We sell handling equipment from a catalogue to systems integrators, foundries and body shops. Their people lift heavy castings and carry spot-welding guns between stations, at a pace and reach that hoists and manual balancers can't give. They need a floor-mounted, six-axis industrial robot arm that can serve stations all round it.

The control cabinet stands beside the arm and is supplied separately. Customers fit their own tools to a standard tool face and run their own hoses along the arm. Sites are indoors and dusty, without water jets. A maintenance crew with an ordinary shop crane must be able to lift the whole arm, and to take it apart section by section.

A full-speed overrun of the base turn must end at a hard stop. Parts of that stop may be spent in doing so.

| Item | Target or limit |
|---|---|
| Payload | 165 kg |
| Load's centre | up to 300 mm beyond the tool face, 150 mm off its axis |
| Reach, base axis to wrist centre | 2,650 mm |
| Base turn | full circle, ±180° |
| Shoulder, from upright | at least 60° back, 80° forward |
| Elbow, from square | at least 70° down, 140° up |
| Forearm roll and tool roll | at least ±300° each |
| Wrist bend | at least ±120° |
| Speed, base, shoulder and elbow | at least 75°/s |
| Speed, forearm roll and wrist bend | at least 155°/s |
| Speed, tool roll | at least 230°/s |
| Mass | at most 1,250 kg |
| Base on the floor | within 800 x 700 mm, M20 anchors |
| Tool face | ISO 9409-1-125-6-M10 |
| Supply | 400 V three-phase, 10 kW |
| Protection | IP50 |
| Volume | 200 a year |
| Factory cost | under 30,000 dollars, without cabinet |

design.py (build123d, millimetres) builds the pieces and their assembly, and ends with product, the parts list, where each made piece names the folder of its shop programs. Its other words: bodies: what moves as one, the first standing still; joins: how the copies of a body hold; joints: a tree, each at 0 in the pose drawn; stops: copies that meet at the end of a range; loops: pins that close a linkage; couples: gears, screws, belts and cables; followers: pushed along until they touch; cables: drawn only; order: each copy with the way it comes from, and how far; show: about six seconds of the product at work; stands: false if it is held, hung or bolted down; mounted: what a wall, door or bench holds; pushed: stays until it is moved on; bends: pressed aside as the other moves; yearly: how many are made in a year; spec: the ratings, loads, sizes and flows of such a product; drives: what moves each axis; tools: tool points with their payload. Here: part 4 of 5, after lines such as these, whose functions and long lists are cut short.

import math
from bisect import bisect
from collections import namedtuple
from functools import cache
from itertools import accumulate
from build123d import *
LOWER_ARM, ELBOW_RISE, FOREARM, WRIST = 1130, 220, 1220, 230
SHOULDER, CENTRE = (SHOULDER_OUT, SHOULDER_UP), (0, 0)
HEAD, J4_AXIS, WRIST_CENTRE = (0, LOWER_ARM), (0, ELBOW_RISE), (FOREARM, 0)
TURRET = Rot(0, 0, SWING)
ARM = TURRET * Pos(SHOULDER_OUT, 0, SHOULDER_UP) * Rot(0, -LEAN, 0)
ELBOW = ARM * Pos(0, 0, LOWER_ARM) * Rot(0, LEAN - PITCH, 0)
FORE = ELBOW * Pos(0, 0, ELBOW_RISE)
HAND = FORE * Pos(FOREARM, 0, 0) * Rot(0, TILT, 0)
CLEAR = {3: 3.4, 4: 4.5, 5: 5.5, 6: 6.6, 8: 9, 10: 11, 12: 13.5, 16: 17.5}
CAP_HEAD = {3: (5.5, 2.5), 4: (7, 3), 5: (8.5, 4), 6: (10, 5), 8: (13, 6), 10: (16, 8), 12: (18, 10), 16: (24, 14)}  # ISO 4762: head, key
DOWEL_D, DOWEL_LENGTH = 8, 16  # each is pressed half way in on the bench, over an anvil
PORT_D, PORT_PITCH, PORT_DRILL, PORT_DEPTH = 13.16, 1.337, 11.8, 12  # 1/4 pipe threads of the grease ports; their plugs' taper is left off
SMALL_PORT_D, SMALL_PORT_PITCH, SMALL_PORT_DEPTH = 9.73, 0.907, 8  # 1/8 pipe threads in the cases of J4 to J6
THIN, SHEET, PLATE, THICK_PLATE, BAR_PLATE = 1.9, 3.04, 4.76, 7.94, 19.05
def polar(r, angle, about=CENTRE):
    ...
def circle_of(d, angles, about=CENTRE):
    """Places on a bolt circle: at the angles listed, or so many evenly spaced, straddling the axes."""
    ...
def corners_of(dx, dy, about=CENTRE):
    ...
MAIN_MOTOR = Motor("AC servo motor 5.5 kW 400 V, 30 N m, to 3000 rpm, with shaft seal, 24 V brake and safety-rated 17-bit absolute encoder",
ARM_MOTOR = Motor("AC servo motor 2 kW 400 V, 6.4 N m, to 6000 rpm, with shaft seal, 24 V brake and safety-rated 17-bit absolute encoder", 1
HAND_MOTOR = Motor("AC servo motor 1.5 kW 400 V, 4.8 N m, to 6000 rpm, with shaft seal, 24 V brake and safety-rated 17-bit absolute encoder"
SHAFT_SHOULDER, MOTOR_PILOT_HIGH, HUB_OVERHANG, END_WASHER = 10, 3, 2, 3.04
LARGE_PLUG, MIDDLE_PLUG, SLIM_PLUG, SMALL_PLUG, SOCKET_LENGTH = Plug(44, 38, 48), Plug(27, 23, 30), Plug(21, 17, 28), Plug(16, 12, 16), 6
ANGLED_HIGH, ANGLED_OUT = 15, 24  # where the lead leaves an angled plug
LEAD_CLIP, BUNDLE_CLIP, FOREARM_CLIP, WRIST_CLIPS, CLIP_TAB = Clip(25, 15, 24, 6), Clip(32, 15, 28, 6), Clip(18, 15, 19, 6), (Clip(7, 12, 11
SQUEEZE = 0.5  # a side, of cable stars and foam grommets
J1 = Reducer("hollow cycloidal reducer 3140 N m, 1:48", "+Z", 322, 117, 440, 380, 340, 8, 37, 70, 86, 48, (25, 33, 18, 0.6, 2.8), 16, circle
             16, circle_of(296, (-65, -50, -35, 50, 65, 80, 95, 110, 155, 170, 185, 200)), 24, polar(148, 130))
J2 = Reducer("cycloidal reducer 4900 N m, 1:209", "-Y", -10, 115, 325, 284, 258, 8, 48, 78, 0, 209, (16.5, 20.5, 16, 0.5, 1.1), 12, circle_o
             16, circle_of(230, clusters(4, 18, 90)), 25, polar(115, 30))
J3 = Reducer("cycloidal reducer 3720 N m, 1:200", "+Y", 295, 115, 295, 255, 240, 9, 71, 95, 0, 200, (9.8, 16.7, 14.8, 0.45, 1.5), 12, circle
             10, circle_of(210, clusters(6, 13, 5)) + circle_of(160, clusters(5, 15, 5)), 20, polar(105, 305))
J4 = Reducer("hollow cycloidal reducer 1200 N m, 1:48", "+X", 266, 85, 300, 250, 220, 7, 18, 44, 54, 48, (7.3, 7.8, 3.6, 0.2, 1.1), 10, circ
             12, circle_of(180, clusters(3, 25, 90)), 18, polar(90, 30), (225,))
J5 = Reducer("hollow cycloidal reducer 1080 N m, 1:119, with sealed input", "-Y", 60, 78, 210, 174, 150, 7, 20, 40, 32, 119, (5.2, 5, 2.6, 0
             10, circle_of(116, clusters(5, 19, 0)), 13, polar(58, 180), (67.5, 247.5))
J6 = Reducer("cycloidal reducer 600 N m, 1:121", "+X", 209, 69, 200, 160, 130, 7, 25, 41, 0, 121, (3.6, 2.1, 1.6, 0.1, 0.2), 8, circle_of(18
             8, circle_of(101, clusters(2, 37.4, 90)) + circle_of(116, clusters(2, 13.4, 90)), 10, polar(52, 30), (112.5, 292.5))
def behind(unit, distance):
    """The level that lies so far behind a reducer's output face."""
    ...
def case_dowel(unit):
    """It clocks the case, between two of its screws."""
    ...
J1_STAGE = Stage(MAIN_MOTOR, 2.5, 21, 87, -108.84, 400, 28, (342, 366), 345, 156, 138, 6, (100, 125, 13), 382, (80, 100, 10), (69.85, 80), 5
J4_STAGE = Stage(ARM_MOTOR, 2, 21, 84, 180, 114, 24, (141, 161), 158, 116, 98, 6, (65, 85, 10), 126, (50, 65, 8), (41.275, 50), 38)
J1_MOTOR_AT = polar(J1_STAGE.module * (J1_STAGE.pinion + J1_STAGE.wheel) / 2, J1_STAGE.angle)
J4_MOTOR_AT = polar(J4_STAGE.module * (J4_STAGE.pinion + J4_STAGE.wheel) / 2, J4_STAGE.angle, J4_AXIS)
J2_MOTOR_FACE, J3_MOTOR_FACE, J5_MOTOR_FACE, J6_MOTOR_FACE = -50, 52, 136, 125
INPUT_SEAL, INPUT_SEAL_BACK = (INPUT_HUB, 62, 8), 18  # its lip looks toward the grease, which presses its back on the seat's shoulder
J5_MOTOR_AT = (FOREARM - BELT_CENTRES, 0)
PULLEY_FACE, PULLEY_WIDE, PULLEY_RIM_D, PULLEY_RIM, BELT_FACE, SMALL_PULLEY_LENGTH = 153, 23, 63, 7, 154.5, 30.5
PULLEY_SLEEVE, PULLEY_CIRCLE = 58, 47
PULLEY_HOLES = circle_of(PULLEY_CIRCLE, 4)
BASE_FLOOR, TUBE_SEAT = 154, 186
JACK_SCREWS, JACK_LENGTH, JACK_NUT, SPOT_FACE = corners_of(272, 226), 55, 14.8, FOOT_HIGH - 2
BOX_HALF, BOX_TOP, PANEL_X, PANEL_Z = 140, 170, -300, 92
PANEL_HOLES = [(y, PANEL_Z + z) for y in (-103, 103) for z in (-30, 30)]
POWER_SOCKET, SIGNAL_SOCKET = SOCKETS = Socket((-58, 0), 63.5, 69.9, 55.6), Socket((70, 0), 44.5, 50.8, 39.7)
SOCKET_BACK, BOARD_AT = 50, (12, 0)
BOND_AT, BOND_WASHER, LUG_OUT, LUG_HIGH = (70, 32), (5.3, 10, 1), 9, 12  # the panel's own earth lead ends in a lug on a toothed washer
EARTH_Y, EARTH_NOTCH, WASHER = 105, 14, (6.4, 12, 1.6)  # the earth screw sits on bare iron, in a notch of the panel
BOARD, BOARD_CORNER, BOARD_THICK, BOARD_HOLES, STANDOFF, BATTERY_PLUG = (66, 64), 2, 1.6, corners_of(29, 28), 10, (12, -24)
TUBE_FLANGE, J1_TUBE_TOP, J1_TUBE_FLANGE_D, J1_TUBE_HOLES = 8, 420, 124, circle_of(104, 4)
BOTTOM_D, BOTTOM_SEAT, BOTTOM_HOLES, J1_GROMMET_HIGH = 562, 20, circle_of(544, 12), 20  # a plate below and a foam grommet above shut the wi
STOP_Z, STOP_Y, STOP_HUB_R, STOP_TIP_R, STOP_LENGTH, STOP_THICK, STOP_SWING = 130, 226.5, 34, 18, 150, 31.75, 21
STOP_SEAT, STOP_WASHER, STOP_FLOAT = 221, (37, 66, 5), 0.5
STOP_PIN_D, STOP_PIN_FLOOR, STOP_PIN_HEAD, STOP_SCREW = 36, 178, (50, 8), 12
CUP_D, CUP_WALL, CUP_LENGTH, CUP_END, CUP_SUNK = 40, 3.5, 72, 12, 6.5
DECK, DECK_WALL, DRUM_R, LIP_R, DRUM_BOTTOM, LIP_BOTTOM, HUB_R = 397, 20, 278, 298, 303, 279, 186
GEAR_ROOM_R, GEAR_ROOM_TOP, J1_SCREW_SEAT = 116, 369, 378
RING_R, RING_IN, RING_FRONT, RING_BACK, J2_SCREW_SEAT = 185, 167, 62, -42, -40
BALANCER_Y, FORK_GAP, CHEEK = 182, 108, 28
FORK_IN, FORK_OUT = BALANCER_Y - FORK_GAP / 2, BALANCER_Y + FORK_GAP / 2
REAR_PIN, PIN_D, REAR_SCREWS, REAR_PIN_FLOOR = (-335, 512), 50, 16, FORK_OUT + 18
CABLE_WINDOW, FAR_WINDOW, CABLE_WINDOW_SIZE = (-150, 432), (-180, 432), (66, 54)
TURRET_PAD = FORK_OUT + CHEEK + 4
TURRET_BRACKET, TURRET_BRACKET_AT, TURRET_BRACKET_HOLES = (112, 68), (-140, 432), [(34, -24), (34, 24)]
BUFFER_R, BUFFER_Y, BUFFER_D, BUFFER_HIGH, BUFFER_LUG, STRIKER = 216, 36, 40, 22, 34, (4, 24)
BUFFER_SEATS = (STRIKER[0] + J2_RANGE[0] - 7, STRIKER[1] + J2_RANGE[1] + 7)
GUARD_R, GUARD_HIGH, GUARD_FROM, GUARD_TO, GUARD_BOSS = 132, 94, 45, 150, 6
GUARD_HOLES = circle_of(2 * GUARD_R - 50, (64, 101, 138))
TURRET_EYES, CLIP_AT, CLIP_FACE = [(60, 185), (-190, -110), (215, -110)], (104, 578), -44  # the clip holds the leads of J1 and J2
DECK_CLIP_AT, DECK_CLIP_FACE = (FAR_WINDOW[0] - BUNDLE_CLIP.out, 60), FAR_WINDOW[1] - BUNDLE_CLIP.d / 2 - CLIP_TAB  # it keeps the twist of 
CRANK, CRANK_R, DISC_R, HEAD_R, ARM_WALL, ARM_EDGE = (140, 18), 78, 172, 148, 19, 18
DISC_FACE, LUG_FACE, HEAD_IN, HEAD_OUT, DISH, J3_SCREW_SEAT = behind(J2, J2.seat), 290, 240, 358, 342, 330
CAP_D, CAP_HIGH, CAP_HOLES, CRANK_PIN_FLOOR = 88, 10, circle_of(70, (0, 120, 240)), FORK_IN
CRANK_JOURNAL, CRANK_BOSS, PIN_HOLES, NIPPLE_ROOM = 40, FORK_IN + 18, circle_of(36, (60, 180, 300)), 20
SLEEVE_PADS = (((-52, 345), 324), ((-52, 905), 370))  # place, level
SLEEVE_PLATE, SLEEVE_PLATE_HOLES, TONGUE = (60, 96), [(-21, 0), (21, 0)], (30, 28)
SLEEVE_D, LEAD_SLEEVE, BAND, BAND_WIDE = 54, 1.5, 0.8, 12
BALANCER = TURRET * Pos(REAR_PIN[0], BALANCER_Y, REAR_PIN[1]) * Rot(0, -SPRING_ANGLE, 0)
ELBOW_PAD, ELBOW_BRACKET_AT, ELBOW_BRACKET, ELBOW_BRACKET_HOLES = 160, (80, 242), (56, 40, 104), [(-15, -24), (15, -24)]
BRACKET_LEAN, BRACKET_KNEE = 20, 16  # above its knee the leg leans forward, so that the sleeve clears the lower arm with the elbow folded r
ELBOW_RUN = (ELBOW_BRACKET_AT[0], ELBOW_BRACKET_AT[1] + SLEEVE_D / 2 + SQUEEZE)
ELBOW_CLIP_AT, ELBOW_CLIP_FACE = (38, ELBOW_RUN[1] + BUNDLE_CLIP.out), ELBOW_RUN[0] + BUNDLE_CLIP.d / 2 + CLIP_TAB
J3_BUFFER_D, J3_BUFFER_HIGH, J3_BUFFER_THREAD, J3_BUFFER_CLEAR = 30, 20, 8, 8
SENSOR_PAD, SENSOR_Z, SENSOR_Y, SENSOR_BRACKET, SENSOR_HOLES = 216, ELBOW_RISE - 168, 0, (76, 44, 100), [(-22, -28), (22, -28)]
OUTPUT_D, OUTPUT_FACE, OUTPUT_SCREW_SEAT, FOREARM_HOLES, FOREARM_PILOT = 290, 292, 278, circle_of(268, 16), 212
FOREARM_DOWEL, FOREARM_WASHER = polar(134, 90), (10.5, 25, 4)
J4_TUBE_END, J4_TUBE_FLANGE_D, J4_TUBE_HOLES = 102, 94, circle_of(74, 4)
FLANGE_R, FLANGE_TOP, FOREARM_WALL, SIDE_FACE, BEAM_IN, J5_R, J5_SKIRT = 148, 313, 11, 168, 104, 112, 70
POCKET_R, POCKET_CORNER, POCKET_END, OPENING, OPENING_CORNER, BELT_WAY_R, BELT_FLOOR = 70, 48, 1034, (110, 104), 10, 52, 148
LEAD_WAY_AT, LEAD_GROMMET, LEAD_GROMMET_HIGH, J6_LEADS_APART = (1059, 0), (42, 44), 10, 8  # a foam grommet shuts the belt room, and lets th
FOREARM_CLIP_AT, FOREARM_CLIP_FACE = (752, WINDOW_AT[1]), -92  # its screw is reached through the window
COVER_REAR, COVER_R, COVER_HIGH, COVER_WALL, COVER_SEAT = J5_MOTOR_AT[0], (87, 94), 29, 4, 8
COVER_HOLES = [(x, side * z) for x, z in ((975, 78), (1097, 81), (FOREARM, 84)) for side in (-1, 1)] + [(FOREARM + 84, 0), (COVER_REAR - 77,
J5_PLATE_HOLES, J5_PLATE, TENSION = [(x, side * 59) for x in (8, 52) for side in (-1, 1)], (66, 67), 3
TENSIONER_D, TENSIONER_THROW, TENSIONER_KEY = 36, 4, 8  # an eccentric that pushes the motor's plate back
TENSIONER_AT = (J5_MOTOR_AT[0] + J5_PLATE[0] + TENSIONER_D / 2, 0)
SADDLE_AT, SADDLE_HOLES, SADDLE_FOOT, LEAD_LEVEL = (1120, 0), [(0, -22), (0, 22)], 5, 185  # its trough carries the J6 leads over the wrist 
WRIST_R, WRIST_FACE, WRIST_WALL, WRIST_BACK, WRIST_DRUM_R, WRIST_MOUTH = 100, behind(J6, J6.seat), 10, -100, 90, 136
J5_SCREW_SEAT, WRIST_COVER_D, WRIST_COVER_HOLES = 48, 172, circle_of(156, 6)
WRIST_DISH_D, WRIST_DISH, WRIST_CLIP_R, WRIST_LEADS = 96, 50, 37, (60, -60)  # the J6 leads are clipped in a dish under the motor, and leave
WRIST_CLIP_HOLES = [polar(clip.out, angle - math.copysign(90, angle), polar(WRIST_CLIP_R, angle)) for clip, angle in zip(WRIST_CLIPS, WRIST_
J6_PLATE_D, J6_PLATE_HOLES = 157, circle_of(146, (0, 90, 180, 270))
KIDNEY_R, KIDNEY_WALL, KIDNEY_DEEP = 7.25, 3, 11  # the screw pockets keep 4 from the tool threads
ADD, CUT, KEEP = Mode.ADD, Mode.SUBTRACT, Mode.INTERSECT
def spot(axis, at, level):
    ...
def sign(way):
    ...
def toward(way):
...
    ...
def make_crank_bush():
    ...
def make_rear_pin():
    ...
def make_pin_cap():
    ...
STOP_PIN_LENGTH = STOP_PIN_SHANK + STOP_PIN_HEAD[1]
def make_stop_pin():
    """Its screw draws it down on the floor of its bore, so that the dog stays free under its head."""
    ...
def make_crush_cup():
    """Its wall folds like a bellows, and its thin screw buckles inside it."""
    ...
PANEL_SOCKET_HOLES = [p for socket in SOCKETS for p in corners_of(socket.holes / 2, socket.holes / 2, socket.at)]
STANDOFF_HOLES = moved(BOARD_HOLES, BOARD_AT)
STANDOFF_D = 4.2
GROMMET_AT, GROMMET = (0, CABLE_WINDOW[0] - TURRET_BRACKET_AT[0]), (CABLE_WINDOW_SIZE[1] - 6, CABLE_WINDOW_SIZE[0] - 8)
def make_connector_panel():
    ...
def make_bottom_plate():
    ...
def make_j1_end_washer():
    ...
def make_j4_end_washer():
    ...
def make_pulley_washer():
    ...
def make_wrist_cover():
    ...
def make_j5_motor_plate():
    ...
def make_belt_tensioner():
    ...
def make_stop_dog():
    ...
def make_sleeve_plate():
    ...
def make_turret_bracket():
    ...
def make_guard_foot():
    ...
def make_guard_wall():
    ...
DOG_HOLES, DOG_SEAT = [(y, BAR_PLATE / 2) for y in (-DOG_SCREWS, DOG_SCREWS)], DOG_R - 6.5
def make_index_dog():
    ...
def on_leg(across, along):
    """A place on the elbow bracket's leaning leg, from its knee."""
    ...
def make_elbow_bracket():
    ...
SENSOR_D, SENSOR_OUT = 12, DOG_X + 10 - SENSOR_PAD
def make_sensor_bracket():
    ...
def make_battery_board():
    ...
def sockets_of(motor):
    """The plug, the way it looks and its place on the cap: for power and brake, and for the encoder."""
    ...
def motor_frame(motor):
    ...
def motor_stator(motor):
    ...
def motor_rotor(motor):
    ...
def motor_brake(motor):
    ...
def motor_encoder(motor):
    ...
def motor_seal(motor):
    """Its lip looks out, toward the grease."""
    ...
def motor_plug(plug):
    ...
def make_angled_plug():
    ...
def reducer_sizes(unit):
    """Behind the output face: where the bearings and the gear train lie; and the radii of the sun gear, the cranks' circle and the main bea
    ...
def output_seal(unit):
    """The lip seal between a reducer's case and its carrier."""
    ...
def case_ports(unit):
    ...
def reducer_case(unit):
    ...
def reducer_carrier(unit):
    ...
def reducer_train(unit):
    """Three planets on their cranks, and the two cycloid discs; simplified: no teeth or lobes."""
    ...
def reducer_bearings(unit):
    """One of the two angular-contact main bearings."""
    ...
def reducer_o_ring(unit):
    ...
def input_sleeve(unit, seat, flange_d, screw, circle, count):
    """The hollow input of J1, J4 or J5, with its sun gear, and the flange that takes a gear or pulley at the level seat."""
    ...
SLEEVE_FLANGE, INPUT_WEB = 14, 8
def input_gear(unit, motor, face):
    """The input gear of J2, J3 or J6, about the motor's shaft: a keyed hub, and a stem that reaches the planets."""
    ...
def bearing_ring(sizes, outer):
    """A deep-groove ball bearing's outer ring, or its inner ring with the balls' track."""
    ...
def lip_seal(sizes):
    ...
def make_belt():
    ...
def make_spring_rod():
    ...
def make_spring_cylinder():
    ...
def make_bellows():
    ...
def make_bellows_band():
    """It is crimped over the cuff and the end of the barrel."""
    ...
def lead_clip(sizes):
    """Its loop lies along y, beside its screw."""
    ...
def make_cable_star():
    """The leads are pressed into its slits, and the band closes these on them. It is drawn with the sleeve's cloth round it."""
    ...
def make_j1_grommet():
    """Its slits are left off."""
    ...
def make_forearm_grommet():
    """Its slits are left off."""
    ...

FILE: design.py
def make_sleeve_clamp():
    """A worm-drive band round the sleeve and a tongue, which lies from y = -PLATE to 0."""
    def band(out):
        return wrapped([(0, SLEEVE_D / 2 + SQUEEZE, SLEEVE_D / 2 + out), *((side * (TONGUE[0] / 2 - 0.02), -PLATE + 0.02, 0.02 + out) for side in (-1, 1))])
    with BuildPart() as clamp:
        pad("Z", band(BAND), -BAND_WIDE / 2, BAND_WIDE / 2)
        boss("Y", (SLEEVE_D / 2 + 4, 0), 9, SLEEVE_D / 2 - 12, SLEEVE_D / 2 + 12)
        pad("Z", band(0), -BAND_WIDE, BAND_WIDE, mode=CUT)
    return clamp.part


def make_edge_trim():
    with BuildPart() as trim:
        pad("Z", sector(GUARD_R - THIN - 2, GUARD_R + 2, GUARD_FROM, GUARD_TO), -7, 3)
        pad("Z", sector(GUARD_R - THIN + 0.1, GUARD_R - 0.1, GUARD_FROM - 1, GUARD_TO + 1), -8, 0, mode=CUT)
    return trim.part


def make_grommet_strip():
    def ring(out, start, end, mode):
        pad("Z", oblong(GROMMET_AT, [size + 2 * out for size in GROMMET], 13 + out), start, end, mode=mode)
    with BuildPart() as strip:
        ring(2.5, -1.5, PLATE + 1.5, ADD)
        ring(3, 0, PLATE, CUT)
        ring(0, 0, PLATE, ADD)
        ring(-1.5, -2, PLATE + 2, CUT)
    return strip.part


def stud_buffer(d, high, thread):
    return turned_piece([(0, -BUFFER_STUD), (thread / 2, -BUFFER_STUD), (thread / 2, 0), (d / 2, 0), (d / 2, high, 3), (0, high)])


def keyed(profile, across, top, deep):
    """A turned piece with a hexagon socket."""
    with BuildPart() as piece:
        spin("Z", CENTRE, profile)
        with BuildSketch(Plane.XY.offset(top)):
            RegularPolygon(across / 2, 6, major_radius=False)
        extrude(amount=-deep, mode=CUT)
    return piece.part


@cache
def cap_screw(size, length):
    head, key = CAP_HEAD[size]
    r, tip = size / 2, min(0.6, 0.12 * size)
    return keyed([(0, -length), (r - tip, -length), (r, tip - length), (r, 0), (head / 2, 0), (head / 2, 0.9 * size), (0.44 * head, size), (0, size)], key, size, 0.55 * size)


def hexagon(across, high, bore=0):
    with BuildPart() as piece:
        with BuildSketch():
            RegularPolygon(across / 2, 6, major_radius=False)
            if bore:
                Circle(bore / 2, mode=CUT)
        extrude(amount=high)
    return piece.part


def make_jack_screw():
    with BuildPart() as screw:
        add(hexagon(24, 10))
        boss("Z", CENTRE, 16, 0, -JACK_LENGTH)
    return screw.part


def make_jack_nut():
    return hexagon(24, JACK_NUT, 16)


@cache
def washer(sizes):
    bore, outside, thick = sizes
    return turned_piece([(bore / 2, 0), (outside / 2, 0), (outside / 2, thick), (bore / 2, thick)])


def make_earth_lug():
    bore, outside, thick = BOND_WASHER
    with BuildPart() as lug:
        pad("Z", wrapped([(*CENTRE, outside / 2), (-LUG_OUT, 0, 3)]), 0, thick)
        boss("Z", (-LUG_OUT, 0), 5.5, thick, LUG_HIGH)
        Hole(bore / 2)
    return lug.part


def make_grease_plug():
    return keyed(tube_profile(0, [(PORT_D, -10, 0)]), 7, 0, 5)


def make_small_grease_plug():
    return keyed(tube_profile(0, [(SMALL_PORT_D, 1 - SMALL_PORT_DEPTH, 0)]), 5, 0, 4)


def grease_nipple(size, across):
    """DIN 71412; its hexagon is drawn round."""
    return turned_piece([(0, -6), (size / 2, -6), (size / 2, 0), (across / 2, 0), (across / 2, 6), (2.2, 7), (3.2, 10, 1.5), (2, 12), (0, 12)])

def panel_socket(sizes):
    with BuildPart() as socket:
        pad("Z", oblong(CENTRE, (sizes.flange,) * 2, 6), 0, 3)
        r = sizes.shell / 2
        spin("Z", CENTRE, [(0, -SOCKET_BACK), (r - 5, -SOCKET_BACK), (r - 5, 16 - SOCKET_BACK), (r, 20 - SOCKET_BACK), (r, 22), (r - 3, 22), (r - 3, 8), (0, 8)])  # its tail is the cable clamp
        pad("Z", oblong((0, r - 3), (3, 3)), 8, 22)  # polarising key
        with Locations(*corners_of(sizes.holes / 2, sizes.holes / 2)):
            Hole(CLEAR[4] / 2)
    return socket.part


SWITCH_ENDS, SWITCH_NUT = (-28, 8), 4


def make_proximity_switch():
    return turned_piece(tube_profile(0, [(SENSOR_D, *SWITCH_ENDS)]))


def make_switch_nut():
    return hexagon(17, SWITCH_NUT, SENSOR_D)


# ---------------------------------------------------------------- where everything sits
LINKS = {"base": Location(), "turret": TURRET, "lower arm": ARM, "elbow": ELBOW, "forearm": FORE, "wrist": HAND}


def turned_to(way, at, level, angle):
    """As facing, with the part's x turned to that angle in the link's two other axes."""
    return Plane(spot(way, at, level), x_dir=spot(way, polar(1, angle), 0), z_dir=toward(way)).location


def pinion_angle(stage):
    return stage.angle * (1 + stage.wheel / stage.pinion) + 180 + 180 / stage.pinion  # a tooth of the wheel lies on x


# For each axis: its motor, the link that carries it, the way its shaft looks, its place, its face, where its sockets look, and its key.
Drive = namedtuple("Drive", "motor link way at face sockets key")
DRIVES = {
    "J1": Drive(MAIN_MOTOR, "turret", "-Z", J1_MOTOR_AT, J1_STAGE.face, 90, pinion_angle(J1_STAGE)),
    "J2": Drive(MAIN_MOTOR, "turret", "+Y", SHOULDER, J2_MOTOR_FACE, 90, 0),
    "J3": Drive(MAIN_MOTOR, "elbow", "+Y", CENTRE, J3_MOTOR_FACE, 0, 0),
    "J4": Drive(ARM_MOTOR, "elbow", "+X", J4_MOTOR_AT, J4_STAGE.face, 90, pinion_angle(J4_STAGE)),
    "J5": Drive(ARM_MOTOR, "forearm", "+Y", J5_MOTOR_AT, J5_MOTOR_FACE, 180, 0),
    "J6": Drive(HAND_MOTOR, "wrist", "+X", CENTRE, J6_MOTOR_FACE, 180, 0),
}
MOTOR = {j: LINKS[d.link] * turned_to(d.way, d.at, d.face, d.sockets) for j, d in DRIVES.items()}
ROTOR = {j: LINKS[d.link] * turned_to(d.way, d.at, d.face, d.key) for j, d in DRIVES.items()}
HUB = {j: place * Pos(0, 0, SHAFT_SHOULDER) for j, place in ROTOR.items()}
HUB_LENGTHS = {"J1": J1_STAGE.length, "J4": J4_STAGE.length, "J5": SMALL_PULLEY_LENGTH}
HUB_END = {j: place * Pos(0, 0, HUB_LENGTHS.get(j, hub_length(DRIVES[j].motor))) for j, place in HUB.items()}
PLUGS = {j: [MOTOR[j] * facing(way, at, sign(way) * d.motor.cap) for _, way, at in sockets_of(d.motor)] for j, d in DRIVES.items()}
UNITS = {"J1": J1, "J2": J2, "J3": J3, "J4": J4, "J5": J5, "J6": J6}
REDUCER = {"J1": Location(), "J2": TURRET * Pos(spot("Y", SHOULDER, 0)), "J3": ELBOW, "J4": FORE, "J5": FORE * Pos(FOREARM, 0, 0), "J6": HAND}
OUTPUT = {**REDUCER, "J1": TURRET, "J3": ARM * Pos(0, 0, LOWER_ARM), "J5": HAND}  # each carrier, turned as its link is
CASE = {**REDUCER, "J2": ARM}

PANEL_PLACE = facing("-X", (0, PANEL_Z), PANEL_X)
BOARD_PLACE = PANEL_PLACE * Pos(*BOARD_AT, PLATE - STANDOFF) * Rot(180, 0, 0)
BOND_PLACE = PANEL_PLACE * facing("-Z", BOND_AT, 0)
LUG_PLACE = BOND_PLACE * Pos(0, 0, BOND_WASHER[2])
STOP_PLACE = facing("+Y", (0, STOP_Z), STOP_SEAT)
CLIP_PLACE = TURRET * facing("-Y", CLIP_AT, CLIP_FACE)
BUNDLE_CLIPS = [TURRET * facing("+Z", DECK_CLIP_AT, DECK_CLIP_FACE), ELBOW * turned_to("-X", ELBOW_CLIP_AT, ELBOW_CLIP_FACE, 90)]
FOREARM_CLIP_PLACE = FORE * turned_to("+Y", FOREARM_CLIP_AT, FOREARM_CLIP_FACE, -90)
WRIST_CLIP_PLACES = [HAND * turned_to("-Y", at, WRIST_DISH, angle - math.copysign(90, angle)) for at, angle in zip(WRIST_CLIP_HOLES, WRIST_LEADS)]
EARTH_PLACE = facing("-X", (EARTH_Y, PANEL_Z), PANEL_X)
GUARD_PLACE = TURRET * Pos(0, 0, DECK + GUARD_BOSS)
OUTPUT_PLACE = FORE * facing("+X", CENTRE, J4.face)
J4_TUBE_PLACE = FORE * facing("-X", CENTRE, OUTPUT_SCREW_SEAT)
J1_GEAR_PLACE = TURRET * Pos(0, 0, J1_STAGE.teeth[0])
J4_GEAR_PLACE = FORE * facing("-X", CENTRE, J4_STAGE.teeth[1])
J1_BEARING = TURRET * facing("-Z", CENTRE, J1_STAGE.hub)
J4_BEARING = FORE * facing("+X", CENTRE, J4_STAGE.hub)
J5_PLATE_PLACE = FORE * facing("+Y", J5_MOTOR_AT, J5_MOTOR_FACE)
SADDLE_PLACE = FORE * facing("+Y", SADDLE_AT, BELT_FLOOR)
TENSIONER_PLACE = FORE * facing("+Y", TENSIONER_AT, J5_MOTOR_FACE)
PULLEY_PLACE = FORE * facing("+Y", WRIST_CENTRE, PULLEY_FACE)
CAP_PLACE = ARM * facing("+Y", CRANK, CAP_SEAT)
SLEEVE_PLATES = [ARM * facing("+Y", at, level) for at, level in SLEEVE_PADS]
TURRET_BRACKET_PLACE = TURRET * turned_to("+Y", TURRET_BRACKET_AT, TURRET_PAD, 90)
ELBOW_BRACKET_PLACE = ELBOW * turned_to("+Y", ELBOW_BRACKET_AT, ELBOW_PAD, 180)
SENSOR_BRACKET_PLACE = ELBOW * facing("+X", (SENSOR_Y, SENSOR_Z), SENSOR_PAD)
SENSOR_PLACE = SENSOR_BRACKET_PLACE * facing("+Y", (0, SENSOR_OUT), 0)
ON_TONGUE = TONGUE[1] / 2
ELBOW_CLAMP = on_leg(0, ELBOW_BRACKET[2] - BRACKET_KNEE + ON_TONGUE)
CLAMPS = [TURRET_BRACKET_PLACE * Pos(0, TURRET_BRACKET[0] / 2 + ON_TONGUE, PLATE) * Rot(90, 0, 0),
          *(plate * Pos(0, side * (SLEEVE_PLATE[1] / 2 + ON_TONGUE), PLATE) * Rot(90, 0, 0) for plate in SLEEVE_PLATES for side in (1, -1)),
          ELBOW_BRACKET_PLACE * Pos(ELBOW_CLAMP[0], 0, ELBOW_CLAMP[1]) * Rot(0, -BRACKET_LEAN, 0)]
GREASE_PLUGS = [(link, LINKS[link] * Plane(place + along, z_dir=-along).location)
                for link, ports in (("base", [BASE_PORT]), ("turret", TURRET_PORTS), ("lower arm", ARM_PORTS), ("elbow", ELBOW_PORTS)) for place, along, _ in ports]
SMALL_GREASE_PLUGS = [(j, CASE[j] * Plane(place + along * 0.5, z_dir=-along).location) for j, unit in UNITS.items() for place, along in case_ports(unit)]
INPUT_SEALS = [MOTOR[j] * Pos(0, 0, INPUT_SEAL_BACK) for j in ("J2", "J3")]
CASE_DOWELS = {j: CASE[j] * facing(unit.way, case_dowel(unit), behind(unit, unit.seat + DOWEL_LENGTH / 2)) for j, unit in UNITS.items()}

# Socket screws are of class 12.9, set with threadlocker and torqued. The flat joints of the grease rooms and of the covers get liquid gasket, which isn't drawn
Screws = namedtuple("Screws", "size length body places")


def seated(frame, way, places, level):
    return [frame * facing(way, at, level) for at in places]


def case_screws(j, length, body):
    return Screws(UNITS[j].case_screw, length, body, seated(CASE[j], UNITS[j].way, UNITS[j].case_holes, behind(UNITS[j], UNITS[j].top)))


def carrier_screws(j, seat, body):
    unit = UNITS[j]
    return Screws(unit.screw, abs(seat - unit.face) + unit.grip, body, seated(OUTPUT[j], unit.way, unit.holes, seat))


def motor_screws(j, length):
    motor = DRIVES[j].motor
    return Screws(motor.screw, length, DRIVES[j].link, seated(MOTOR[j], "-Z", circle_of(motor.circle, 4), -motor.flange))


def end_screw(j, length, under):
    return Screws(DRIVES[j].motor.end_screw, length, j + " rotor", [HUB_END[j] * Pos(0, 0, under)])


SCREWS = {
    "Panel screw": Screws(6, 14, "base", seated(Location(), "-X", PANEL_HOLES, PANEL_X - PLATE)),
    "Earth screw": Screws(6, 12, "base", [EARTH_PLACE * Pos(0, 0, WASHER[2])]),
    "Bond screw": Screws(5, 6, "base", [LUG_PLACE * Pos(0, 0, BOND_WASHER[2])]),
    "Socket screw": Screws(4, 8, "base", seated(PANEL_PLACE, "+Z", PANEL_SOCKET_HOLES, PLATE + 3)),
    "Board screw": Screws(3, 6, "base", seated(BOARD_PLACE, "+Z", BOARD_HOLES, BOARD_THICK)),
    "Bottom screw": Screws(5, 12, "base", seated(Location(), "-Z", BOTTOM_HOLES, BOTTOM_SEAT - SHEET)),
    "Stop screw": Screws(STOP_SCREW, 110, "base", [facing("+Y", (0, STOP_Z), STOP_PIN_FLOOR + STOP_PIN_LENGTH)]),
    "Cup screw": Screws(6, 80, "base", [cup.location * facing("-Z", CENTRE, CUP_SUNK) for cup in CUPS]),
    "J1 tube screw": Screws(6, 16, "base", seated(Location(), "+Z", J1_TUBE_HOLES, TUBE_SEAT + TUBE_FLANGE)),
    "J1 case screw": case_screws("J1", 60, "base"),
    "J1 gear screw": Screws(6, 25, "J1 gear", seated(TURRET, "+Z", circle_of(J1_STAGE.circle, 6), J1_STAGE.teeth[1] - GEAR_SCREW_SUNK)),
    "J1 carrier screw": carrier_screws("J1", J1_SCREW_SEAT, "turret"),
    "J1 end screw": end_screw("J1", 20, END_WASHER),
    "J1 motor screw": motor_screws("J1", 30),
    "Guard screw": Screws(6, 12, "turret", seated(GUARD_PLACE, "+Z", GUARD_HOLES, SHEET)),
    "Clip screw": Screws(6, 12, "turret", [CLIP_PLACE * Pos(0, 0, CLIP_TAB)]),
    "Deck clip screw": Screws(6, 12, "turret", [BUNDLE_CLIPS[0] * Pos(0, 0, CLIP_TAB)]),
    "Elbow clip screw": Screws(6, 12, "elbow", [BUNDLE_CLIPS[1] * Pos(0, 0, CLIP_TAB)]),
    "Forearm clip screw": Screws(6, 20, "forearm", [FOREARM_CLIP_PLACE * Pos(0, 0, CLIP_TAB)]),
    "Wrist clip screw": Screws(5, 10, "wrist", [place * Pos(0, 0, CLIP_TAB) for place in WRIST_CLIP_PLACES]),
    "Turret bracket screw": Screws(6, 14, "turret", seated(TURRET, "+Y", moved(TURRET_BRACKET_HOLES, TURRET_BRACKET_AT), TURRET_PAD + PLATE)),
    "J2 case screw": case_screws("J2", 50, "lower arm"),
    "J2 carrier screw": carrier_screws("J2", J2_SCREW_SEAT, "turret"),
    "J2 end screw": end_screw("J2", 25, INPUT_WEB),
    "J2 motor screw": motor_screws("J2", 30),
    "Rear pin screw": Screws(8, 25, "turret", seated(TURRET, "+Y", moved([(0, -REAR_SCREWS), (0, REAR_SCREWS)], REAR_PIN), FORK_OUT + CHEEK)),
    "Cap screw": Screws(6, 16, "lower arm", seated(CAP_PLACE, "+Z", CAP_HOLES, CAP_HIGH - 6)),
    "Crank pin screw": Screws(6, 16, "lower arm", seated(CAP_PLACE, "+Z", PIN_HOLES, CAP_HIGH - 6)),
    "Sleeve plate screw": Screws(6, 14, "lower arm", [p for plate in SLEEVE_PLATES for p in seated(plate, "+Z", SLEEVE_PLATE_HOLES, PLATE)]),
    "J3 case screw": case_screws("J3", 45, "elbow"),
    "J3 carrier screw": carrier_screws("J3", J3_SCREW_SEAT, "lower arm"),
    "J3 end screw": end_screw("J3", 25, INPUT_WEB),
    "J3 motor screw": motor_screws("J3", 30),
    "Elbow bracket screw": Screws(6, 14, "elbow", seated(ELBOW_BRACKET_PLACE, "+Z", ELBOW_BRACKET_HOLES, PLATE)),
    "Sensor bracket screw": Screws(6, 14, "elbow", seated(SENSOR_BRACKET_PLACE, "+Z", SENSOR_HOLES, PLATE)),
    "J4 gear screw": Screws(6, 20, "J4 gear", seated(FORE, "-X", circle_of(J4_STAGE.circle, 6), J4_STAGE.teeth[0] + GEAR_SCREW_SUNK)),
    "J4 case screw": case_screws("J4", 45, "elbow"),
    "J4 carrier screw": carrier_screws("J4", OUTPUT_SCREW_SEAT, "forearm"),
    "J4 tube screw": Screws(6, 18, "forearm", seated(FORE, "+X", J4_TUBE_HOLES, OUTPUT_SCREW_SEAT + TUBE_FLANGE)),
    "J4 end screw": end_screw("J4", 22, END_WASHER),
    "J4 motor screw": motor_screws("J4", 22),
    "Dog screw": Screws(6, 14, "forearm", seated(OUTPUT_PLACE * DOG_ON_PLATE, "+X", DOG_HOLES, DOG_SEAT)),
    "Forearm screw": Screws(10, 40, "forearm", seated(FORE, "+X", FOREARM_HOLES, FLANGE_TOP + FOREARM_WASHER[2])),
    "J5 case screw": case_screws("J5", 35, "forearm"),
    "J5 carrier screw": carrier_screws("J5", J5_SCREW_SEAT, "wrist"),
    "J5 end screw": end_screw("J5", 16, END_WASHER),
    "J5 motor screw": motor_screws("J5", 18),
    "J5 plate screw": Screws(6, 20, "forearm", seated(J5_PLATE_PLACE, "+Z", J5_PLATE_HOLES, THICK_PLATE + WASHER[2])),
    "Tensioner screw": Screws(6, 16, "forearm", [TENSIONER_PLACE * Pos(0, -TENSIONER_THROW, PLATE)]),
    "Saddle screw": Screws(5, 14, "forearm", seated(SADDLE_PLACE, "+Z", SADDLE_HOLES, SADDLE_FOOT)),
    "Pulley screw": Screws(5, 22, "J5 pulley", seated(PULLEY_PLACE, "+Z", PULLEY_HOLES, PULLEY_WIDE - 11)),
    "Cover screw": Screws(6, 20, "forearm", seated(FORE, "+Y", COVER_HOLES, SIDE_FACE + COVER_SEAT)),
    "J6 plate screw": Screws(5, 20, "wrist", seated(HAND, "-X", J6_PLATE_HOLES, J6_MOTOR_FACE + J6_PLATE_SUNK)),
    "J6 end screw": end_screw("J6", 20, INPUT_WEB),
    "J6 motor screw": motor_screws("J6", 18),
    "J6 case screw": case_screws("J6", 30, "wrist"),
    "J6 carrier screw": carrier_screws("J6", WRIST - KIDNEY_DEEP, "flange"),
    "Wrist cover screw": Screws(5, 12, "wrist", seated(HAND, "-Y", WRIST_COVER_HOLES, WRIST_BACK - SHEET)),
}


def screws(name):
    return [place * cap_screw(SCREWS[name].size, SCREWS[name].length) for place in SCREWS[name].places]


def motors(part, *axes):
    return [(ROTOR if part is motor_rotor else MOTOR)[j] * part(DRIVES[j].motor) for j in axes]


def reducer_seal(j):
    """Its lip looks in, toward the grease."""
    unit = UNITS[j]
    return CASE[j] * facing(against(unit.way), CENTRE, behind(unit, unit.front)) * lip_seal(output_seal(unit))


def main_bearings(j):
    flange, _, train_end, *_ = reducer_sizes(UNITS[j])
    return [OUTPUT[j] * Pos(toward(UNITS[j].way) * -shift) * reducer_bearings(UNITS[j]) for shift in (0, train_end - flange + 0.05)]


# ---------------------------------------------------------------- the harness; only its sleeve and the J3 leads show
def on(link, *corners):
    return [(link, (LINKS[link] * Pos(*corner)).position) for corner in corners]


def out_of(link, place, *distances):
    return [(link, (place * Pos(0, 0, d)).position) for d in distances]


def beside(corners, across):
    """The corners of a lead that keeps its place in a bundle which starts upright."""
    ways = [(b[1] - a[1]).normalized() for a, b in zip(corners, corners[1:])]
    shift, shifted = Vector(*across), []
    for (link, p), u, v in zip(corners, [ways[0], *ways], [*ways, ways[-1]]):
        mitre = shift - u * (shift.dot(u + v) / u.dot(u + v))
        shifted.append((link, p + mitre))
        shift = mitre - v * mitre.dot(v)
    return shifted


def cable(d, finish, corners):
    """A cable along these corners, each rounded as widely as its neighbours let it."""
    legs = [b[1] - a[1] for a, b in zip(corners, corners[1:])]
    ways = [leg.normalized() for leg in legs]
    halves = [1e-9, *(max(math.tan(math.radians(u.get_angle(v)) / 2), 0.02) for u, v in zip(ways, ways[1:])), 1e-9]
    radii = [leg.length / (a + b) for leg, a, b in zip(legs, halves, halves[1:])]
    through = [(*corners[0], ways[0])]
    for (link, p), u, v, half, before, after in zip(corners[1:], ways, ways[1:], halves[1:], radii, radii[1:]):
        r = min(before, after)
        crown = [(link, p + (v - u).normalized() * r * (math.hypot(1, half) - 1), (u + v).normalized())] if half > 0.4 else []
        through += [(link, p - u * r * half, u), *crown, (link, p + v * r * half, v)]
    through.append((*corners[-1], ways[-1]))
    apart = [here for here, following in zip(through, through[1:]) if (here[1] - following[1]).length > 4] + through[-1:]
    return {"d": d, "finish": finish, "through": [[link, [round(k, 2) for k in p], [round(k, 4) for k in way]] for link, p, way in apart]}


SLEEVE_LIFT = PLATE + SLEEVE_D / 2 + SQUEEZE
(LOW_X, LOW_Z), (HIGH_X, HIGH_Z) = (at for at, _ in SLEEVE_PADS)
TURRET_RUN, LOW_RUN, HIGH_RUN = (level + SLEEVE_LIFT for level in (TURRET_PAD, *(level for _, level in SLEEVE_PADS)))


def over_leg(along):
    """Where the sleeve's middle lies over the elbow bracket's leg."""
    x, high = on_leg(0, along)
    return ELBOW_RUN[0] - x, ELBOW_PAD + high, ELBOW_RUN[1]


RISER = on("base", (0, 0, 150)) + on("turret", (0, 0, J1_TUBE_TOP + 4), (0, 0, 456))
OVER_DECK = on("turret", (0, 0, 514), (-140, -16, 514), *((FAR_WINDOW[0], y, FAR_WINDOW[1]) for y in (-10, DECK_CLIP_AT[1] - 10, 176)), (-156, 232, 432), (-156, TURRET_RUN, 432))
IN_SLEEVE = (on("turret", (-20, TURRET_RUN, 432), (160, 312, 384), (270, 326, 470), (232, 338, 596))
             + on("lower arm", (-78, LOW_RUN, 130), *((LOW_X, LOW_RUN, LOW_Z + up) for up in (-100, -70, 70, 120)), (-36, 386, 640), (HIGH_X, HIGH_RUN, HIGH_Z - 110),
                  (HIGH_X, HIGH_RUN, HIGH_Z + 100), (-128, HIGH_RUN + 4, 1070))
             + on("elbow", (-70, 452, 120), (36, 486, 176), over_leg(280)))
INTO_ELBOW = on("elbow", over_leg(0), *((ELBOW_RUN[0], y, ELBOW_RUN[1]) for y in (150, ELBOW_CLIP_AT[0] - 10)))
TRUNK = RISER + OVER_DECK + IN_SLEEVE + INTO_ELBOW
SLEEVE_ENDS = on("turret", (-92, TURRET_RUN, 432)), on("elbow", over_leg(ELBOW_BRACKET[2] - BRACKET_KNEE - 8))


def star_place(clamp):
    """A cable star lies under its band, turned as the bundle is there."""
    middle, way = (clamp * Pos(0, SLEEVE_D / 2 + SQUEEZE, 0)).position, Plane(clamp).z_dir
    legs = [(a, b, beside_a - a) for (_, a), (_, b), (_, beside_a) in zip(TRUNK, TRUNK[1:], beside(TRUNK, (1, 0)))]
    a, b, across = min(legs, key=lambda leg: (leg[0] - middle).length + (leg[1] - middle).length - (leg[1] - leg[0]).length)
    return Plane(middle, x_dir=across - way * across.dot(way), z_dir=way * (b - a).dot(way)).location


STARS = [star_place(clamp) for clamp in CLAMPS]
FOREARM_RUN = (FOREARM_CLIP_FACE + CLIP_TAB + FOREARM_CLIP.d / 2, FOREARM_CLIP_AT[1] + FOREARM_CLIP.out)
# From the forearm's clip back to the elbow's: 1.1 m of lead, with a loop behind the tube, take the 360 degrees of J4.
J4_RUN = (on("forearm", *((FOREARM_CLIP_AT[0] + x, *FOREARM_RUN) for x in (12, -12, -90)), (470, 0, 0), (300, 0, 0))
          + on("elbow", (100, 0, ELBOW_RISE), (-90, 0, ELBOW_RISE), (-90, -20, 310), (10, -20, 280)))


def through_j4(y, z):
    run = beside(J4_RUN, (FORE * Pos(0, y, z)).position - FORE.position)[::-1]
    return [("elbow", run[0][1] + Plane(FORE).x_dir * 66), *run]


def to_j5_motor(y, z):
    return through_j4(y, z) + on("forearm", (796, FOREARM_RUN[0] + y, FOREARM_RUN[1] + z))


def through_j5(k, y, z):
    """From the forearm's clip over the belt and down the J5 tube to a clip in the wrist: 0.8 m of lead take the 135 degrees of J5. Then round one side of the J6 motor."""
    side, angle, low = 1 - 2 * k, WRIST_LEADS[k], WRIST_DISH - CLIP_TAB - WRIST_CLIPS[k].d / 2
    off, way = side * J6_LEADS_APART / 2, LEAD_WAY_AT[0]
    return (through_j4(y, z) + on("forearm", (806, FOREARM_RUN[0] + y, FOREARM_RUN[1] + z), (868, -16, 64 + off), (986, 58, 64 + off), (1002, 86, off), (way, 124, off), (way, GROMMET_SEAT.floor, off),
                                  (way, BELT_FLOOR + 2, off), (way, LEAD_LEVEL, off), (FOREARM + 6, LEAD_LEVEL, off), (FOREARM + 6, LEAD_LEVEL - 26, off))
            + on("wrist", *(spot("Y", polar(r, angle), level) for r, level in ((4.5, 100), (4.5, low + 32), (4.5, low), (WRIST_CLIP_R - 6, low), (WRIST_CLIP_R + 6, low), (68, low), (68, -20))), (10, -74, 52 * side)))


def through_clip(dx, dy):
    """From the top of the riser up through the clip on the turret, which takes the pull of the twist."""
    x, y = CLIP_AT[0] - LEAD_CLIP.out + dx, CLIP_FACE - LEAD_CLIP.d / 2 - CLIP_TAB + dy
    return on("turret", *((x, y, CLIP_AT[1] + up) for up in (-50, -10, 10, 60)))


# Each lead: its diameter, its place in the bundle, whether it goes on up the arm, and its own way from there to its plug.
Lead = namedtuple("Lead", "d across climbs tail")
LEADS = {
    ("J1", 0): Lead(11, polar(24, 217), False, through_clip(0, 6) + on("turret", (30, -18, 650), (-206, -30, 650))),
    ("J1", 1): Lead(6, polar(22, 158), False, through_clip(-8.5, 0) + on("turret", (30, -34, 668), (-94, -24, 668))),
    ("J2", 0): Lead(11, polar(24, 185), False, through_clip(0, -6) + on("turret", (100, -200, 650))),
    ("J2", 1): Lead(6, polar(22, 244), False, through_clip(8.5, 0) + on("turret", (112, -150, 670), (130, -330, 690))),
    ("J3", 0): Lead(11, CENTRE, True, on("elbow", (ELBOW_RUN[0], -32, ELBOW_RUN[1]), (62, -32, 140), (0, -110, 126), (0, -180, 170))),
    ("J3", 1): Lead(6, polar(11.5, 90), True, on("elbow", (82, -20, 258), (84, -20, 140), (70, -110, 120), (77, -220, 116))),
    ("J4", 0): Lead(9, polar(11.5, 225), True, on("elbow", (87, -26, 279), (40, -70, 336))),
    ("J4", 1): Lead(6, polar(11.5, 180), True, on("elbow", (91, -36, 271), (50, -80, 316))),
    ("J5", 0): Lead(9, polar(11.5, 45), True, to_j5_motor(0, -4.5)),
    ("J5", 1): Lead(6, polar(11.5, 0), True, to_j5_motor(-6, 0.4)),
    ("J6", 0): Lead(7, polar(11.5, 270), True, through_j5(0, 0, 5.5)),
    ("J6", 1): Lead(6, polar(11.5, 315), True, through_j5(1, 6, 0.4)),
}

INDEX_LEAD = Lead(4.5, polar(11.5, 135), True, on("elbow", (89, -20, 263), (94, -20, 130), (112, 30, 50), (140, 74, 14), (232, 74, 14), (262, 36, -12)))
CLIMBING = [lead for lead in (*LEADS.values(), INDEX_LEAD) if lead.climbs]

SOCKET_TAIL = PANEL_X - PLATE + SOCKET_BACK


def from_panel(socket, place, lead):
    """From the back of a panel socket, round a loop under the base's floor that lets the panel be drawn out, and up through the middle."""
    y, z = polar(12, 360 * place / 7, (SOCKETS[socket].at[0], PANEL_Z))
    loop = y + math.copysign(100, y)
    trunk = beside(TRUNK, lead.across)[:None if lead.climbs else len(RISER)]
    foot = trunk[0][1]
    return on("base", (SOCKET_TAIL, y, z), (-170, y, z), (-130, loop, z - 30), (foot.X, loop, z - 30), (foot.X, foot.Y, z - 30)) + trunk + lead.tail


def to_plug(j, k):
    lead, plug = LEADS[j, k], sockets_of(DRIVES[j].motor)[k][0]
    angled = k == 1 and DRIVES[j].motor is MAIN_MOTOR
    place, out = (PLUGS[j][k] * Pos(0, 0, ANGLED_HIGH) * Rot(0, -90, 0), ANGLED_OUT) if angled else (PLUGS[j][k], plug.length)
    return from_panel(k, int(j[1]), lead) + out_of(DRIVES[j].link, place, out + 4.5 * lead.d, out)


if __name__ == "__main__":
    sleeve_plate, sleeve_clamp, grease_plug, small_grease_plug = make_sleeve_plate(), make_sleeve_clamp(), make_grease_plug(), make_small_grease_plug()
    jack_screw, jack_nut, angled_plug, crush_cup, cable_star = make_jack_screw(), make_jack_nut(), make_angled_plug(), make_crush_cup(), make_cable_star()
    shoulder_buffer, elbow_buffer = stud_buffer(BUFFER_D, BUFFER_HIGH, BUFFER_THREAD), stud_buffer(J3_BUFFER_D, J3_BUFFER_HIGH, J3_BUFFER_THREAD)
    dowel, standoff = turned_piece(tube_profile(0, [(DOWEL_D, 0, DOWEL_LENGTH)], 0.8)), turned_piece([(1.5, 0), (STANDOFF_D / 2, 0), (STANDOFF_D / 2, STANDOFF), (1.5, STANDOFF)])
    assembly = Compound(children=[
        make_base(),  # Base-1
        TURRET * make_turret(),  # Turret-1
        ARM * make_lower_arm(),  # Lower arm-1
        ELBOW * make_elbow_housing(),  # Elbow housing-1
        FORE * make_forearm(),  # Forearm-1
        FORE * make_forearm_cover(),  # Forearm cover-1
        HAND * make_wrist_housing(),  # Wrist housing-1
        HAND * facing("-Y", CENTRE, WRIST_BACK) * make_wrist_cover(),  # Wrist cover-1
        HAND * facing("+X", CENTRE, J6.face) * make_tool_flange(),  # Tool flange-1
        PANEL_PLACE * make_connector_panel(),  # Connector panel-1
        PANEL_PLACE * Pos(*POWER_SOCKET.at, PLATE) * panel_socket(POWER_SOCKET),  # Power socket-1
        PANEL_PLACE * Pos(*SIGNAL_SOCKET.at, PLATE) * panel_socket(SIGNAL_SOCKET),  # Signal socket-1
        BOND_PLACE * washer(BOND_WASHER),  # Bond washer-1
        LUG_PLACE * make_earth_lug(),  # Earth lug-1
        *[place * standoff for place in seated(PANEL_PLACE, "-Z", STANDOFF_HOLES, PLATE)],  # Standoff
        BOARD_PLACE * make_battery_board(),  # Battery board-1
        *[place * jack_screw for place in seated(Location(), "+Z", JACK_SCREWS, JACK_LENGTH)],  # Jack screw
        *[place * jack_nut for place in seated(Location(), "+Z", JACK_SCREWS, SPOT_FACE)],  # Jack nut
        EARTH_PLACE * washer(WASHER),  # Earth washer-1
        STOP_PLACE * Pos(0, 0, STOP_Y - STOP_SEAT) * Rot(0, 0, 180 + STOP_SWING) * make_stop_dog(),  # Stop dog-1
        STOP_PLACE * washer(STOP_WASHER),  # Stop washer-1
        facing("+Y", (0, STOP_Z), STOP_PIN_FLOOR) * make_stop_pin(),  # Stop pin-1
        *[cup.location * crush_cup for cup in CUPS],  # Crush cup
        Pos(0, 0, BOTTOM_SEAT - SHEET) * make_bottom_plate(),  # Bottom plate-1
        Pos(0, 0, TUBE_SEAT - TUBE_PILOT - J1_GROMMET_HIGH) * make_j1_grommet(),  # J1 grommet-1
        CLIP_PLACE * lead_clip(LEAD_CLIP),  # Lead clip-1
        *[place * lead_clip(BUNDLE_CLIP) for place in BUNDLE_CLIPS],  # Bundle clip
        FOREARM_CLIP_PLACE * lead_clip(FOREARM_CLIP),  # Forearm clip-1
        WRIST_CLIP_PLACES[0] * lead_clip(WRIST_CLIPS[0]),  # Wrist power clip-1
        WRIST_CLIP_PLACES[1] * lead_clip(WRIST_CLIPS[1]),  # Wrist encoder clip-1
        Pos(0, 0, TUBE_SEAT) * make_j1_cable_tube(),  # J1 cable tube-1
        Pos(0, 0, J1_TUBE_TOP) * make_j1_wear_bush(),  # J1 wear bush-1
        J1_GEAR_PLACE * make_j1_centre_gear(),  # J1 centre gear-1
        J1_BEARING * bearing_ring(J1_STAGE.bearing, True),  # J1 bearing outer ring-1
        J1_BEARING * bearing_ring(J1_STAGE.bearing, False),  # J1 bearing inner ring-1
        TURRET * facing("-Z", CENTRE, J1_SEAL_SEAT) * lip_seal(J1_STAGE.seal),  # J1 tube seal-1
        HUB["J1"] * make_j1_pinion(),  # J1 pinion-1
        HUB_END["J1"] * make_j1_end_washer(),  # J1 end washer-1
        GUARD_PLACE * make_guard_foot(),  # Guard foot-1
        GUARD_PLACE * Pos(0, 0, SHEET) * make_guard_wall(),  # Guard wall-1
        GUARD_PLACE * Pos(0, 0, SHEET + GUARD_HIGH) * make_edge_trim(),  # Edge trim-1
        *[TURRET * buffer_place(angle).location * shoulder_buffer for angle in BUFFER_SEATS],  # Shoulder buffer
        *[ELBOW * seat.location * elbow_buffer for seat in J3_BUFFERS],  # Elbow buffer
        *[place * lip_seal(INPUT_SEAL) for place in INPUT_SEALS],  # Input seal
        BALANCER * make_spring_rod(),  # Gas spring rod-1
        BALANCER * make_spring_cylinder(),  # Gas spring cylinder-1
        BALANCER * make_bellows(),  # Bellows-1
        BALANCER * make_bellows_band(),  # Bellows band-1
        TURRET * facing("+Y", REAR_PIN, FORK_IN - CHEEK) * make_rear_pin(),  # Rear pin-1
        TURRET * facing("+Y", REAR_PIN, REAR_PIN_FLOOR) * grease_nipple(6, 7.4),  # Grease nipple-1
        ARM * facing("+Y", CRANK, CRANK_PIN_FLOOR) * make_crank_bush(),  # Crank bush-1
        ARM * facing("+Y", CRANK, CRANK_PIN_TIP) * make_crank_pin(),  # Crank pin-1
        CAP_PLACE * grease_nipple(10, 12),  # Crank nipple-1
        CAP_PLACE * make_pin_cap(),  # Pin cap-1
        TURRET_BRACKET_PLACE * make_turret_bracket(),  # Turret bracket-1
        TURRET_BRACKET_PLACE * make_grommet_strip(),  # Grommet strip-1
        *[place * sleeve_plate for place in SLEEVE_PLATES],  # Sleeve plate
        ELBOW_BRACKET_PLACE * make_elbow_bracket(),  # Elbow bracket-1
        *[place * sleeve_clamp for place in CLAMPS],  # Sleeve clamp
        *[place * cable_star for place in STARS],  # Cable star
        SENSOR_BRACKET_PLACE * make_sensor_bracket(),  # Sensor bracket-1
        SENSOR_PLACE * make_proximity_switch(),  # Index switch-1
        SENSOR_PLACE * make_switch_nut(),  # Switch nut-1
        J4_GEAR_PLACE * make_j4_centre_gear(),  # J4 centre gear-1
        J4_BEARING * bearing_ring(J4_STAGE.bearing, True),  # J4 bearing outer ring-1
        J4_BEARING * bearing_ring(J4_STAGE.bearing, False),  # J4 bearing inner ring-1
        FORE * facing("+X", CENTRE, J4_SEAL_SEAT) * lip_seal(J4_STAGE.seal),  # J4 tube seal-1
        HUB["J4"] * make_j4_pinion(),  # J4 pinion-1
        HUB_END["J4"] * make_j4_end_washer(),  # J4 end washer-1
        OUTPUT_PLACE * make_output_plate(),  # Output plate-1
        OUTPUT_PLACE * DOG_ON_PLATE * make_index_dog(),  # Index dog-1
        J4_TUBE_PLACE * make_j4_cable_tube(),  # J4 cable tube-1
        FORE * facing("-X", CENTRE, J4_TUBE_END) * make_j4_wear_bush(),  # J4 wear bush-1
        J5_PLATE_PLACE * make_j5_motor_plate(),  # J5 motor plate-1
        *[place * washer(WASHER) for place in seated(J5_PLATE_PLACE, "+Z", J5_PLATE_HOLES, THICK_PLATE)],  # J5 plate washer
        *[place * washer(FOREARM_WASHER) for place in seated(FORE, "+X", FOREARM_HOLES, FLANGE_TOP)],  # Forearm washer
        TENSIONER_PLACE * make_belt_tensioner(),  # Belt tensioner-1
        FORE * facing("+Y", LEAD_WAY_AT, GROMMET_SEAT.floor) * make_forearm_grommet(),  # Forearm grommet-1
        SADDLE_PLACE * make_lead_saddle(),  # Lead saddle-1
        HAND * facing("+Y", CENTRE, J5.face) * make_j5_cable_tube(),  # J5 cable tube-1
        HUB["J5"] * make_motor_pulley(),  # Motor pulley-1
        HUB_END["J5"] * make_pulley_washer(),  # Pulley washer-1
        PULLEY_PLACE * make_wrist_pulley(),  # Wrist pulley-1
        FORE * facing("+Y", J5_MOTOR_AT, BELT_FACE) * make_belt(),  # Belt-1
        HAND * facing("+X", CENTRE, J6_MOTOR_FACE) * make_j6_motor_plate(),  # J6 motor plate-1
        *[place * grease_plug for _, place in GREASE_PLUGS],  # Grease plug
        *[place * small_grease_plug for _, place in SMALL_GREASE_PLUGS],  # Small grease plug
        *[OUTPUT[j] * facing(unit.way, unit.dowel, behind(unit, DOWEL_LENGTH / 2)) * dowel for j, unit in UNITS.items()],  # Dowel
        FORE * facing("+X", FOREARM_DOWEL, OUTPUT_FACE - DOWEL_LENGTH / 2) * dowel,  # Dowel-7
        *[place * dowel for place in CASE_DOWELS.values()],  # Case dowel
        *motors(motor_frame, "J1", "J2", "J3"),  # Main motor frame
        *motors(motor_stator, "J1", "J2", "J3"),  # Main motor stator
        *motors(motor_rotor, "J1", "J2", "J3"),  # Main motor rotor
        *motors(motor_brake, "J1", "J2", "J3"),  # Main motor brake
        *motors(motor_encoder, "J1", "J2", "J3"),  # Main motor encoder
        *motors(motor_seal, "J1", "J2", "J3"),  # Main motor seal
        *motors(motor_frame, "J4", "J5"),  # Arm motor frame
        *motors(motor_stator, "J4", "J5"),  # Arm motor stator
        *motors(motor_rotor, "J4", "J5"),  # Arm motor rotor
        *motors(motor_brake, "J4", "J5"),  # Arm motor brake
        *motors(motor_encoder, "J4", "J5"),  # Arm motor encoder
        *motors(motor_seal, "J4", "J5"),  # Arm motor seal
        *motors(motor_frame, "J6"),  # Hand motor frame
        *motors(motor_stator, "J6"),  # Hand motor stator
        *motors(motor_rotor, "J6"),  # Hand motor rotor
        *motors(motor_brake, "J6"),  # Hand motor brake
        *motors(motor_encoder, "J6"),  # Hand motor encoder
        *motors(motor_seal, "J6"),  # Hand motor seal
        *[PLUGS[j][0] * motor_plug(LARGE_PLUG) for j in ("J1", "J2", "J3")],  # Large power plug
        *[PLUGS[j][0] * motor_plug(MIDDLE_PLUG) for j in ("J4", "J5")],  # Middle power plug
        PLUGS["J6"][0] * motor_plug(SLIM_PLUG),  # Small power plug-1
        *[PLUGS[j][1] * angled_plug for j in ("J1", "J2", "J3")],  # Angled encoder plug
        *[PLUGS[j][1] * motor_plug(SMALL_PLUG) for j in ("J4", "J5", "J6")],  # Encoder plug
        CASE["J1"] * reducer_case(J1),  # J1 reducer case-1
        CASE["J1"] * reducer_o_ring(J1),  # J1 reducer O-ring-1
        reducer_seal("J1"),  # J1 reducer seal-1
        OUTPUT["J1"] * reducer_carrier(J1),  # J1 reducer carrier-1
        OUTPUT["J1"] * reducer_train(J1),  # J1 reducer gear train-1
        *main_bearings("J1"),  # J1 reducer main bearing
        CASE["J2"] * reducer_case(J2),  # J2 reducer case-1
        CASE["J2"] * reducer_o_ring(J2),  # J2 reducer O-ring-1
        reducer_seal("J2"),  # J2 reducer seal-1
        OUTPUT["J2"] * reducer_carrier(J2),  # J2 reducer carrier-1
        OUTPUT["J2"] * reducer_train(J2),  # J2 reducer gear train-1
        *main_bearings("J2"),  # J2 reducer main bearing
        CASE["J3"] * reducer_case(J3),  # J3 reducer case-1
        CASE["J3"] * reducer_o_ring(J3),  # J3 reducer O-ring-1
        reducer_seal("J3"),  # J3 reducer seal-1
        OUTPUT["J3"] * reducer_carrier(J3),  # J3 reducer carrier-1
        OUTPUT["J3"] * reducer_train(J3),  # J3 reducer gear train-1
        *main_bearings("J3"),  # J3 reducer main bearing
        CASE["J4"] * reducer_case(J4),  # J4 reducer case-1
        CASE["J4"] * reducer_o_ring(J4),  # J4 reducer O-ring-1
        reducer_seal("J4"),  # J4 reducer seal-1
        OUTPUT["J4"] * reducer_carrier(J4),  # J4 reducer carrier-1
        OUTPUT["J4"] * reducer_train(J4),  # J4 reducer gear train-1
        *main_bearings("J4"),  # J4 reducer main bearing
        CASE["J5"] * reducer_case(J5),  # J5 reducer case-1
        CASE["J5"] * reducer_o_ring(J5),  # J5 reducer O-ring-1
        reducer_seal("J5"),  # J5 reducer seal-1
        OUTPUT["J5"] * reducer_carrier(J5),  # J5 reducer carrier-1
        OUTPUT["J5"] * reducer_train(J5),  # J5 reducer gear train-1
        *main_bearings("J5"),  # J5 reducer main bearing
        CASE["J6"] * reducer_case(J6),  # J6 reducer case-1
        CASE["J6"] * reducer_o_ring(J6),  # J6 reducer O-ring-1
        reducer_seal("J6"),  # J6 reducer seal-1
        OUTPUT["J6"] * reducer_carrier(J6),  # J6 reducer carrier-1
        OUTPUT["J6"] * reducer_train(J6),  # J6 reducer gear train-1
        *main_bearings("J6"),  # J6 reducer main bearing
        TURRET * input_sleeve(J1, J1_STAGE.seat, J1_STAGE.sleeve, J1_STAGE.screw, J1_STAGE.circle, 6),  # J1 reducer input-1
        HUB["J2"] * input_gear(J2, MAIN_MOTOR, J2_MOTOR_FACE),  # J2 reducer input-1
        HUB["J3"] * input_gear(J3, MAIN_MOTOR, J3_MOTOR_FACE),  # J3 reducer input-1
        FORE * input_sleeve(J4, J4_STAGE.seat, J4_STAGE.sleeve, J4_STAGE.screw, J4_STAGE.circle, 6),  # J4 reducer input-1
        REDUCER["J5"] * input_sleeve(J5, PULLEY_FACE + GEAR_RECESS, PULLEY_SLEEVE, 5, PULLEY_CIRCLE, 4),  # J5 reducer input-1
        HUB["J6"] * input_gear(J6, HAND_MOTOR, J6_MOTOR_FACE),  # J6 reducer input-1
        *screws("Panel screw"),  # Panel screw
        *screws("Earth screw"),  # Earth screw
        *screws("Bond screw"),  # Bond screw
        *screws("Socket screw"),  # Socket screw
        *screws("Board screw"),  # Board screw
        *screws("Bottom screw"),  # Bottom screw
        *screws("Stop screw"),  # Stop screw
        *screws("Cup screw"),  # Cup screw
        *screws("J1 tube screw"),  # J1 tube screw
        *screws("J1 case screw"),  # J1 case screw
        *screws("J1 gear screw"),  # J1 gear screw
        *screws("J1 carrier screw"),  # J1 carrier screw
        *screws("J1 end screw"),  # J1 end screw
        *screws("J1 motor screw"),  # J1 motor screw
        *screws("Guard screw"),  # Guard screw
        *screws("Clip screw"),  # Clip screw
        *screws("Deck clip screw"),  # Deck clip screw
        *screws("Elbow clip screw"),  # Elbow clip screw
        *screws("Forearm clip screw"),  # Forearm clip screw
        *screws("Wrist clip screw"),  # Wrist clip screw
        *screws("Turret bracket screw"),  # Turret bracket screw
        *screws("J2 case screw"),  # J2 case screw
        *screws("J2 carrier screw"),  # J2 carrier screw
        *screws("J2 end screw"),  # J2 end screw
        *screws("J2 motor screw"),  # J2 motor screw
        *screws("Rear pin screw"),  # Rear pin screw
        *screws("Cap screw"),  # Cap screw
        *screws("Crank pin screw"),  # Crank pin screw
        *screws("Sleeve plate screw"),  # Sleeve plate screw
        *screws("J3 case screw"),  # J3 case screw
        *screws("J3 carrier screw"),  # J3 carrier screw
        *screws("J3 end screw"),  # J3 end screw
        *screws("J3 motor screw"),  # J3 motor screw
        *screws("Elbow bracket screw"),  # Elbow bracket screw
        *screws("Sensor bracket screw"),  # Sensor bracket screw
        *screws("J4 gear screw"),  # J4 gear screw
        *screws("J4 case screw"),  # J4 case screw
        *screws("J4 carrier screw"),  # J4 carrier screw
        *screws("J4 tube screw"),  # J4 tube screw
        *screws("J4 end screw"),  # J4 end screw
        *screws("J4 motor screw"),  # J4 motor screw
        *screws("Dog screw"),  # Dog screw
        *screws("Forearm screw"),  # Forearm screw
        *screws("J5 case screw"),  # J5 case screw
        *screws("J5 carrier screw"),  # J5 carrier screw
        *screws("J5 end screw"),  # J5 end screw
        *screws("J5 motor screw"),  # J5 motor screw
        *screws("J5 plate screw"),  # J5 plate screw
        *screws("Tensioner screw"),  # Tensioner screw
        *screws("Saddle screw"),  # Saddle screw
        *screws("Pulley screw"),  # Pulley screw
        *screws("Cover screw"),  # Cover screw
        *screws("J6 plate screw"),  # J6 plate screw
        *screws("J6 end screw"),  # J6 end screw
        *screws("J6 motor screw"),  # J6 motor screw
        *screws("J6 case screw"),  # J6 case screw
        *screws("J6 carrier screw"),  # J6 carrier screw
        *screws("Wrist cover screw"),  # Wrist cover screw
    ])
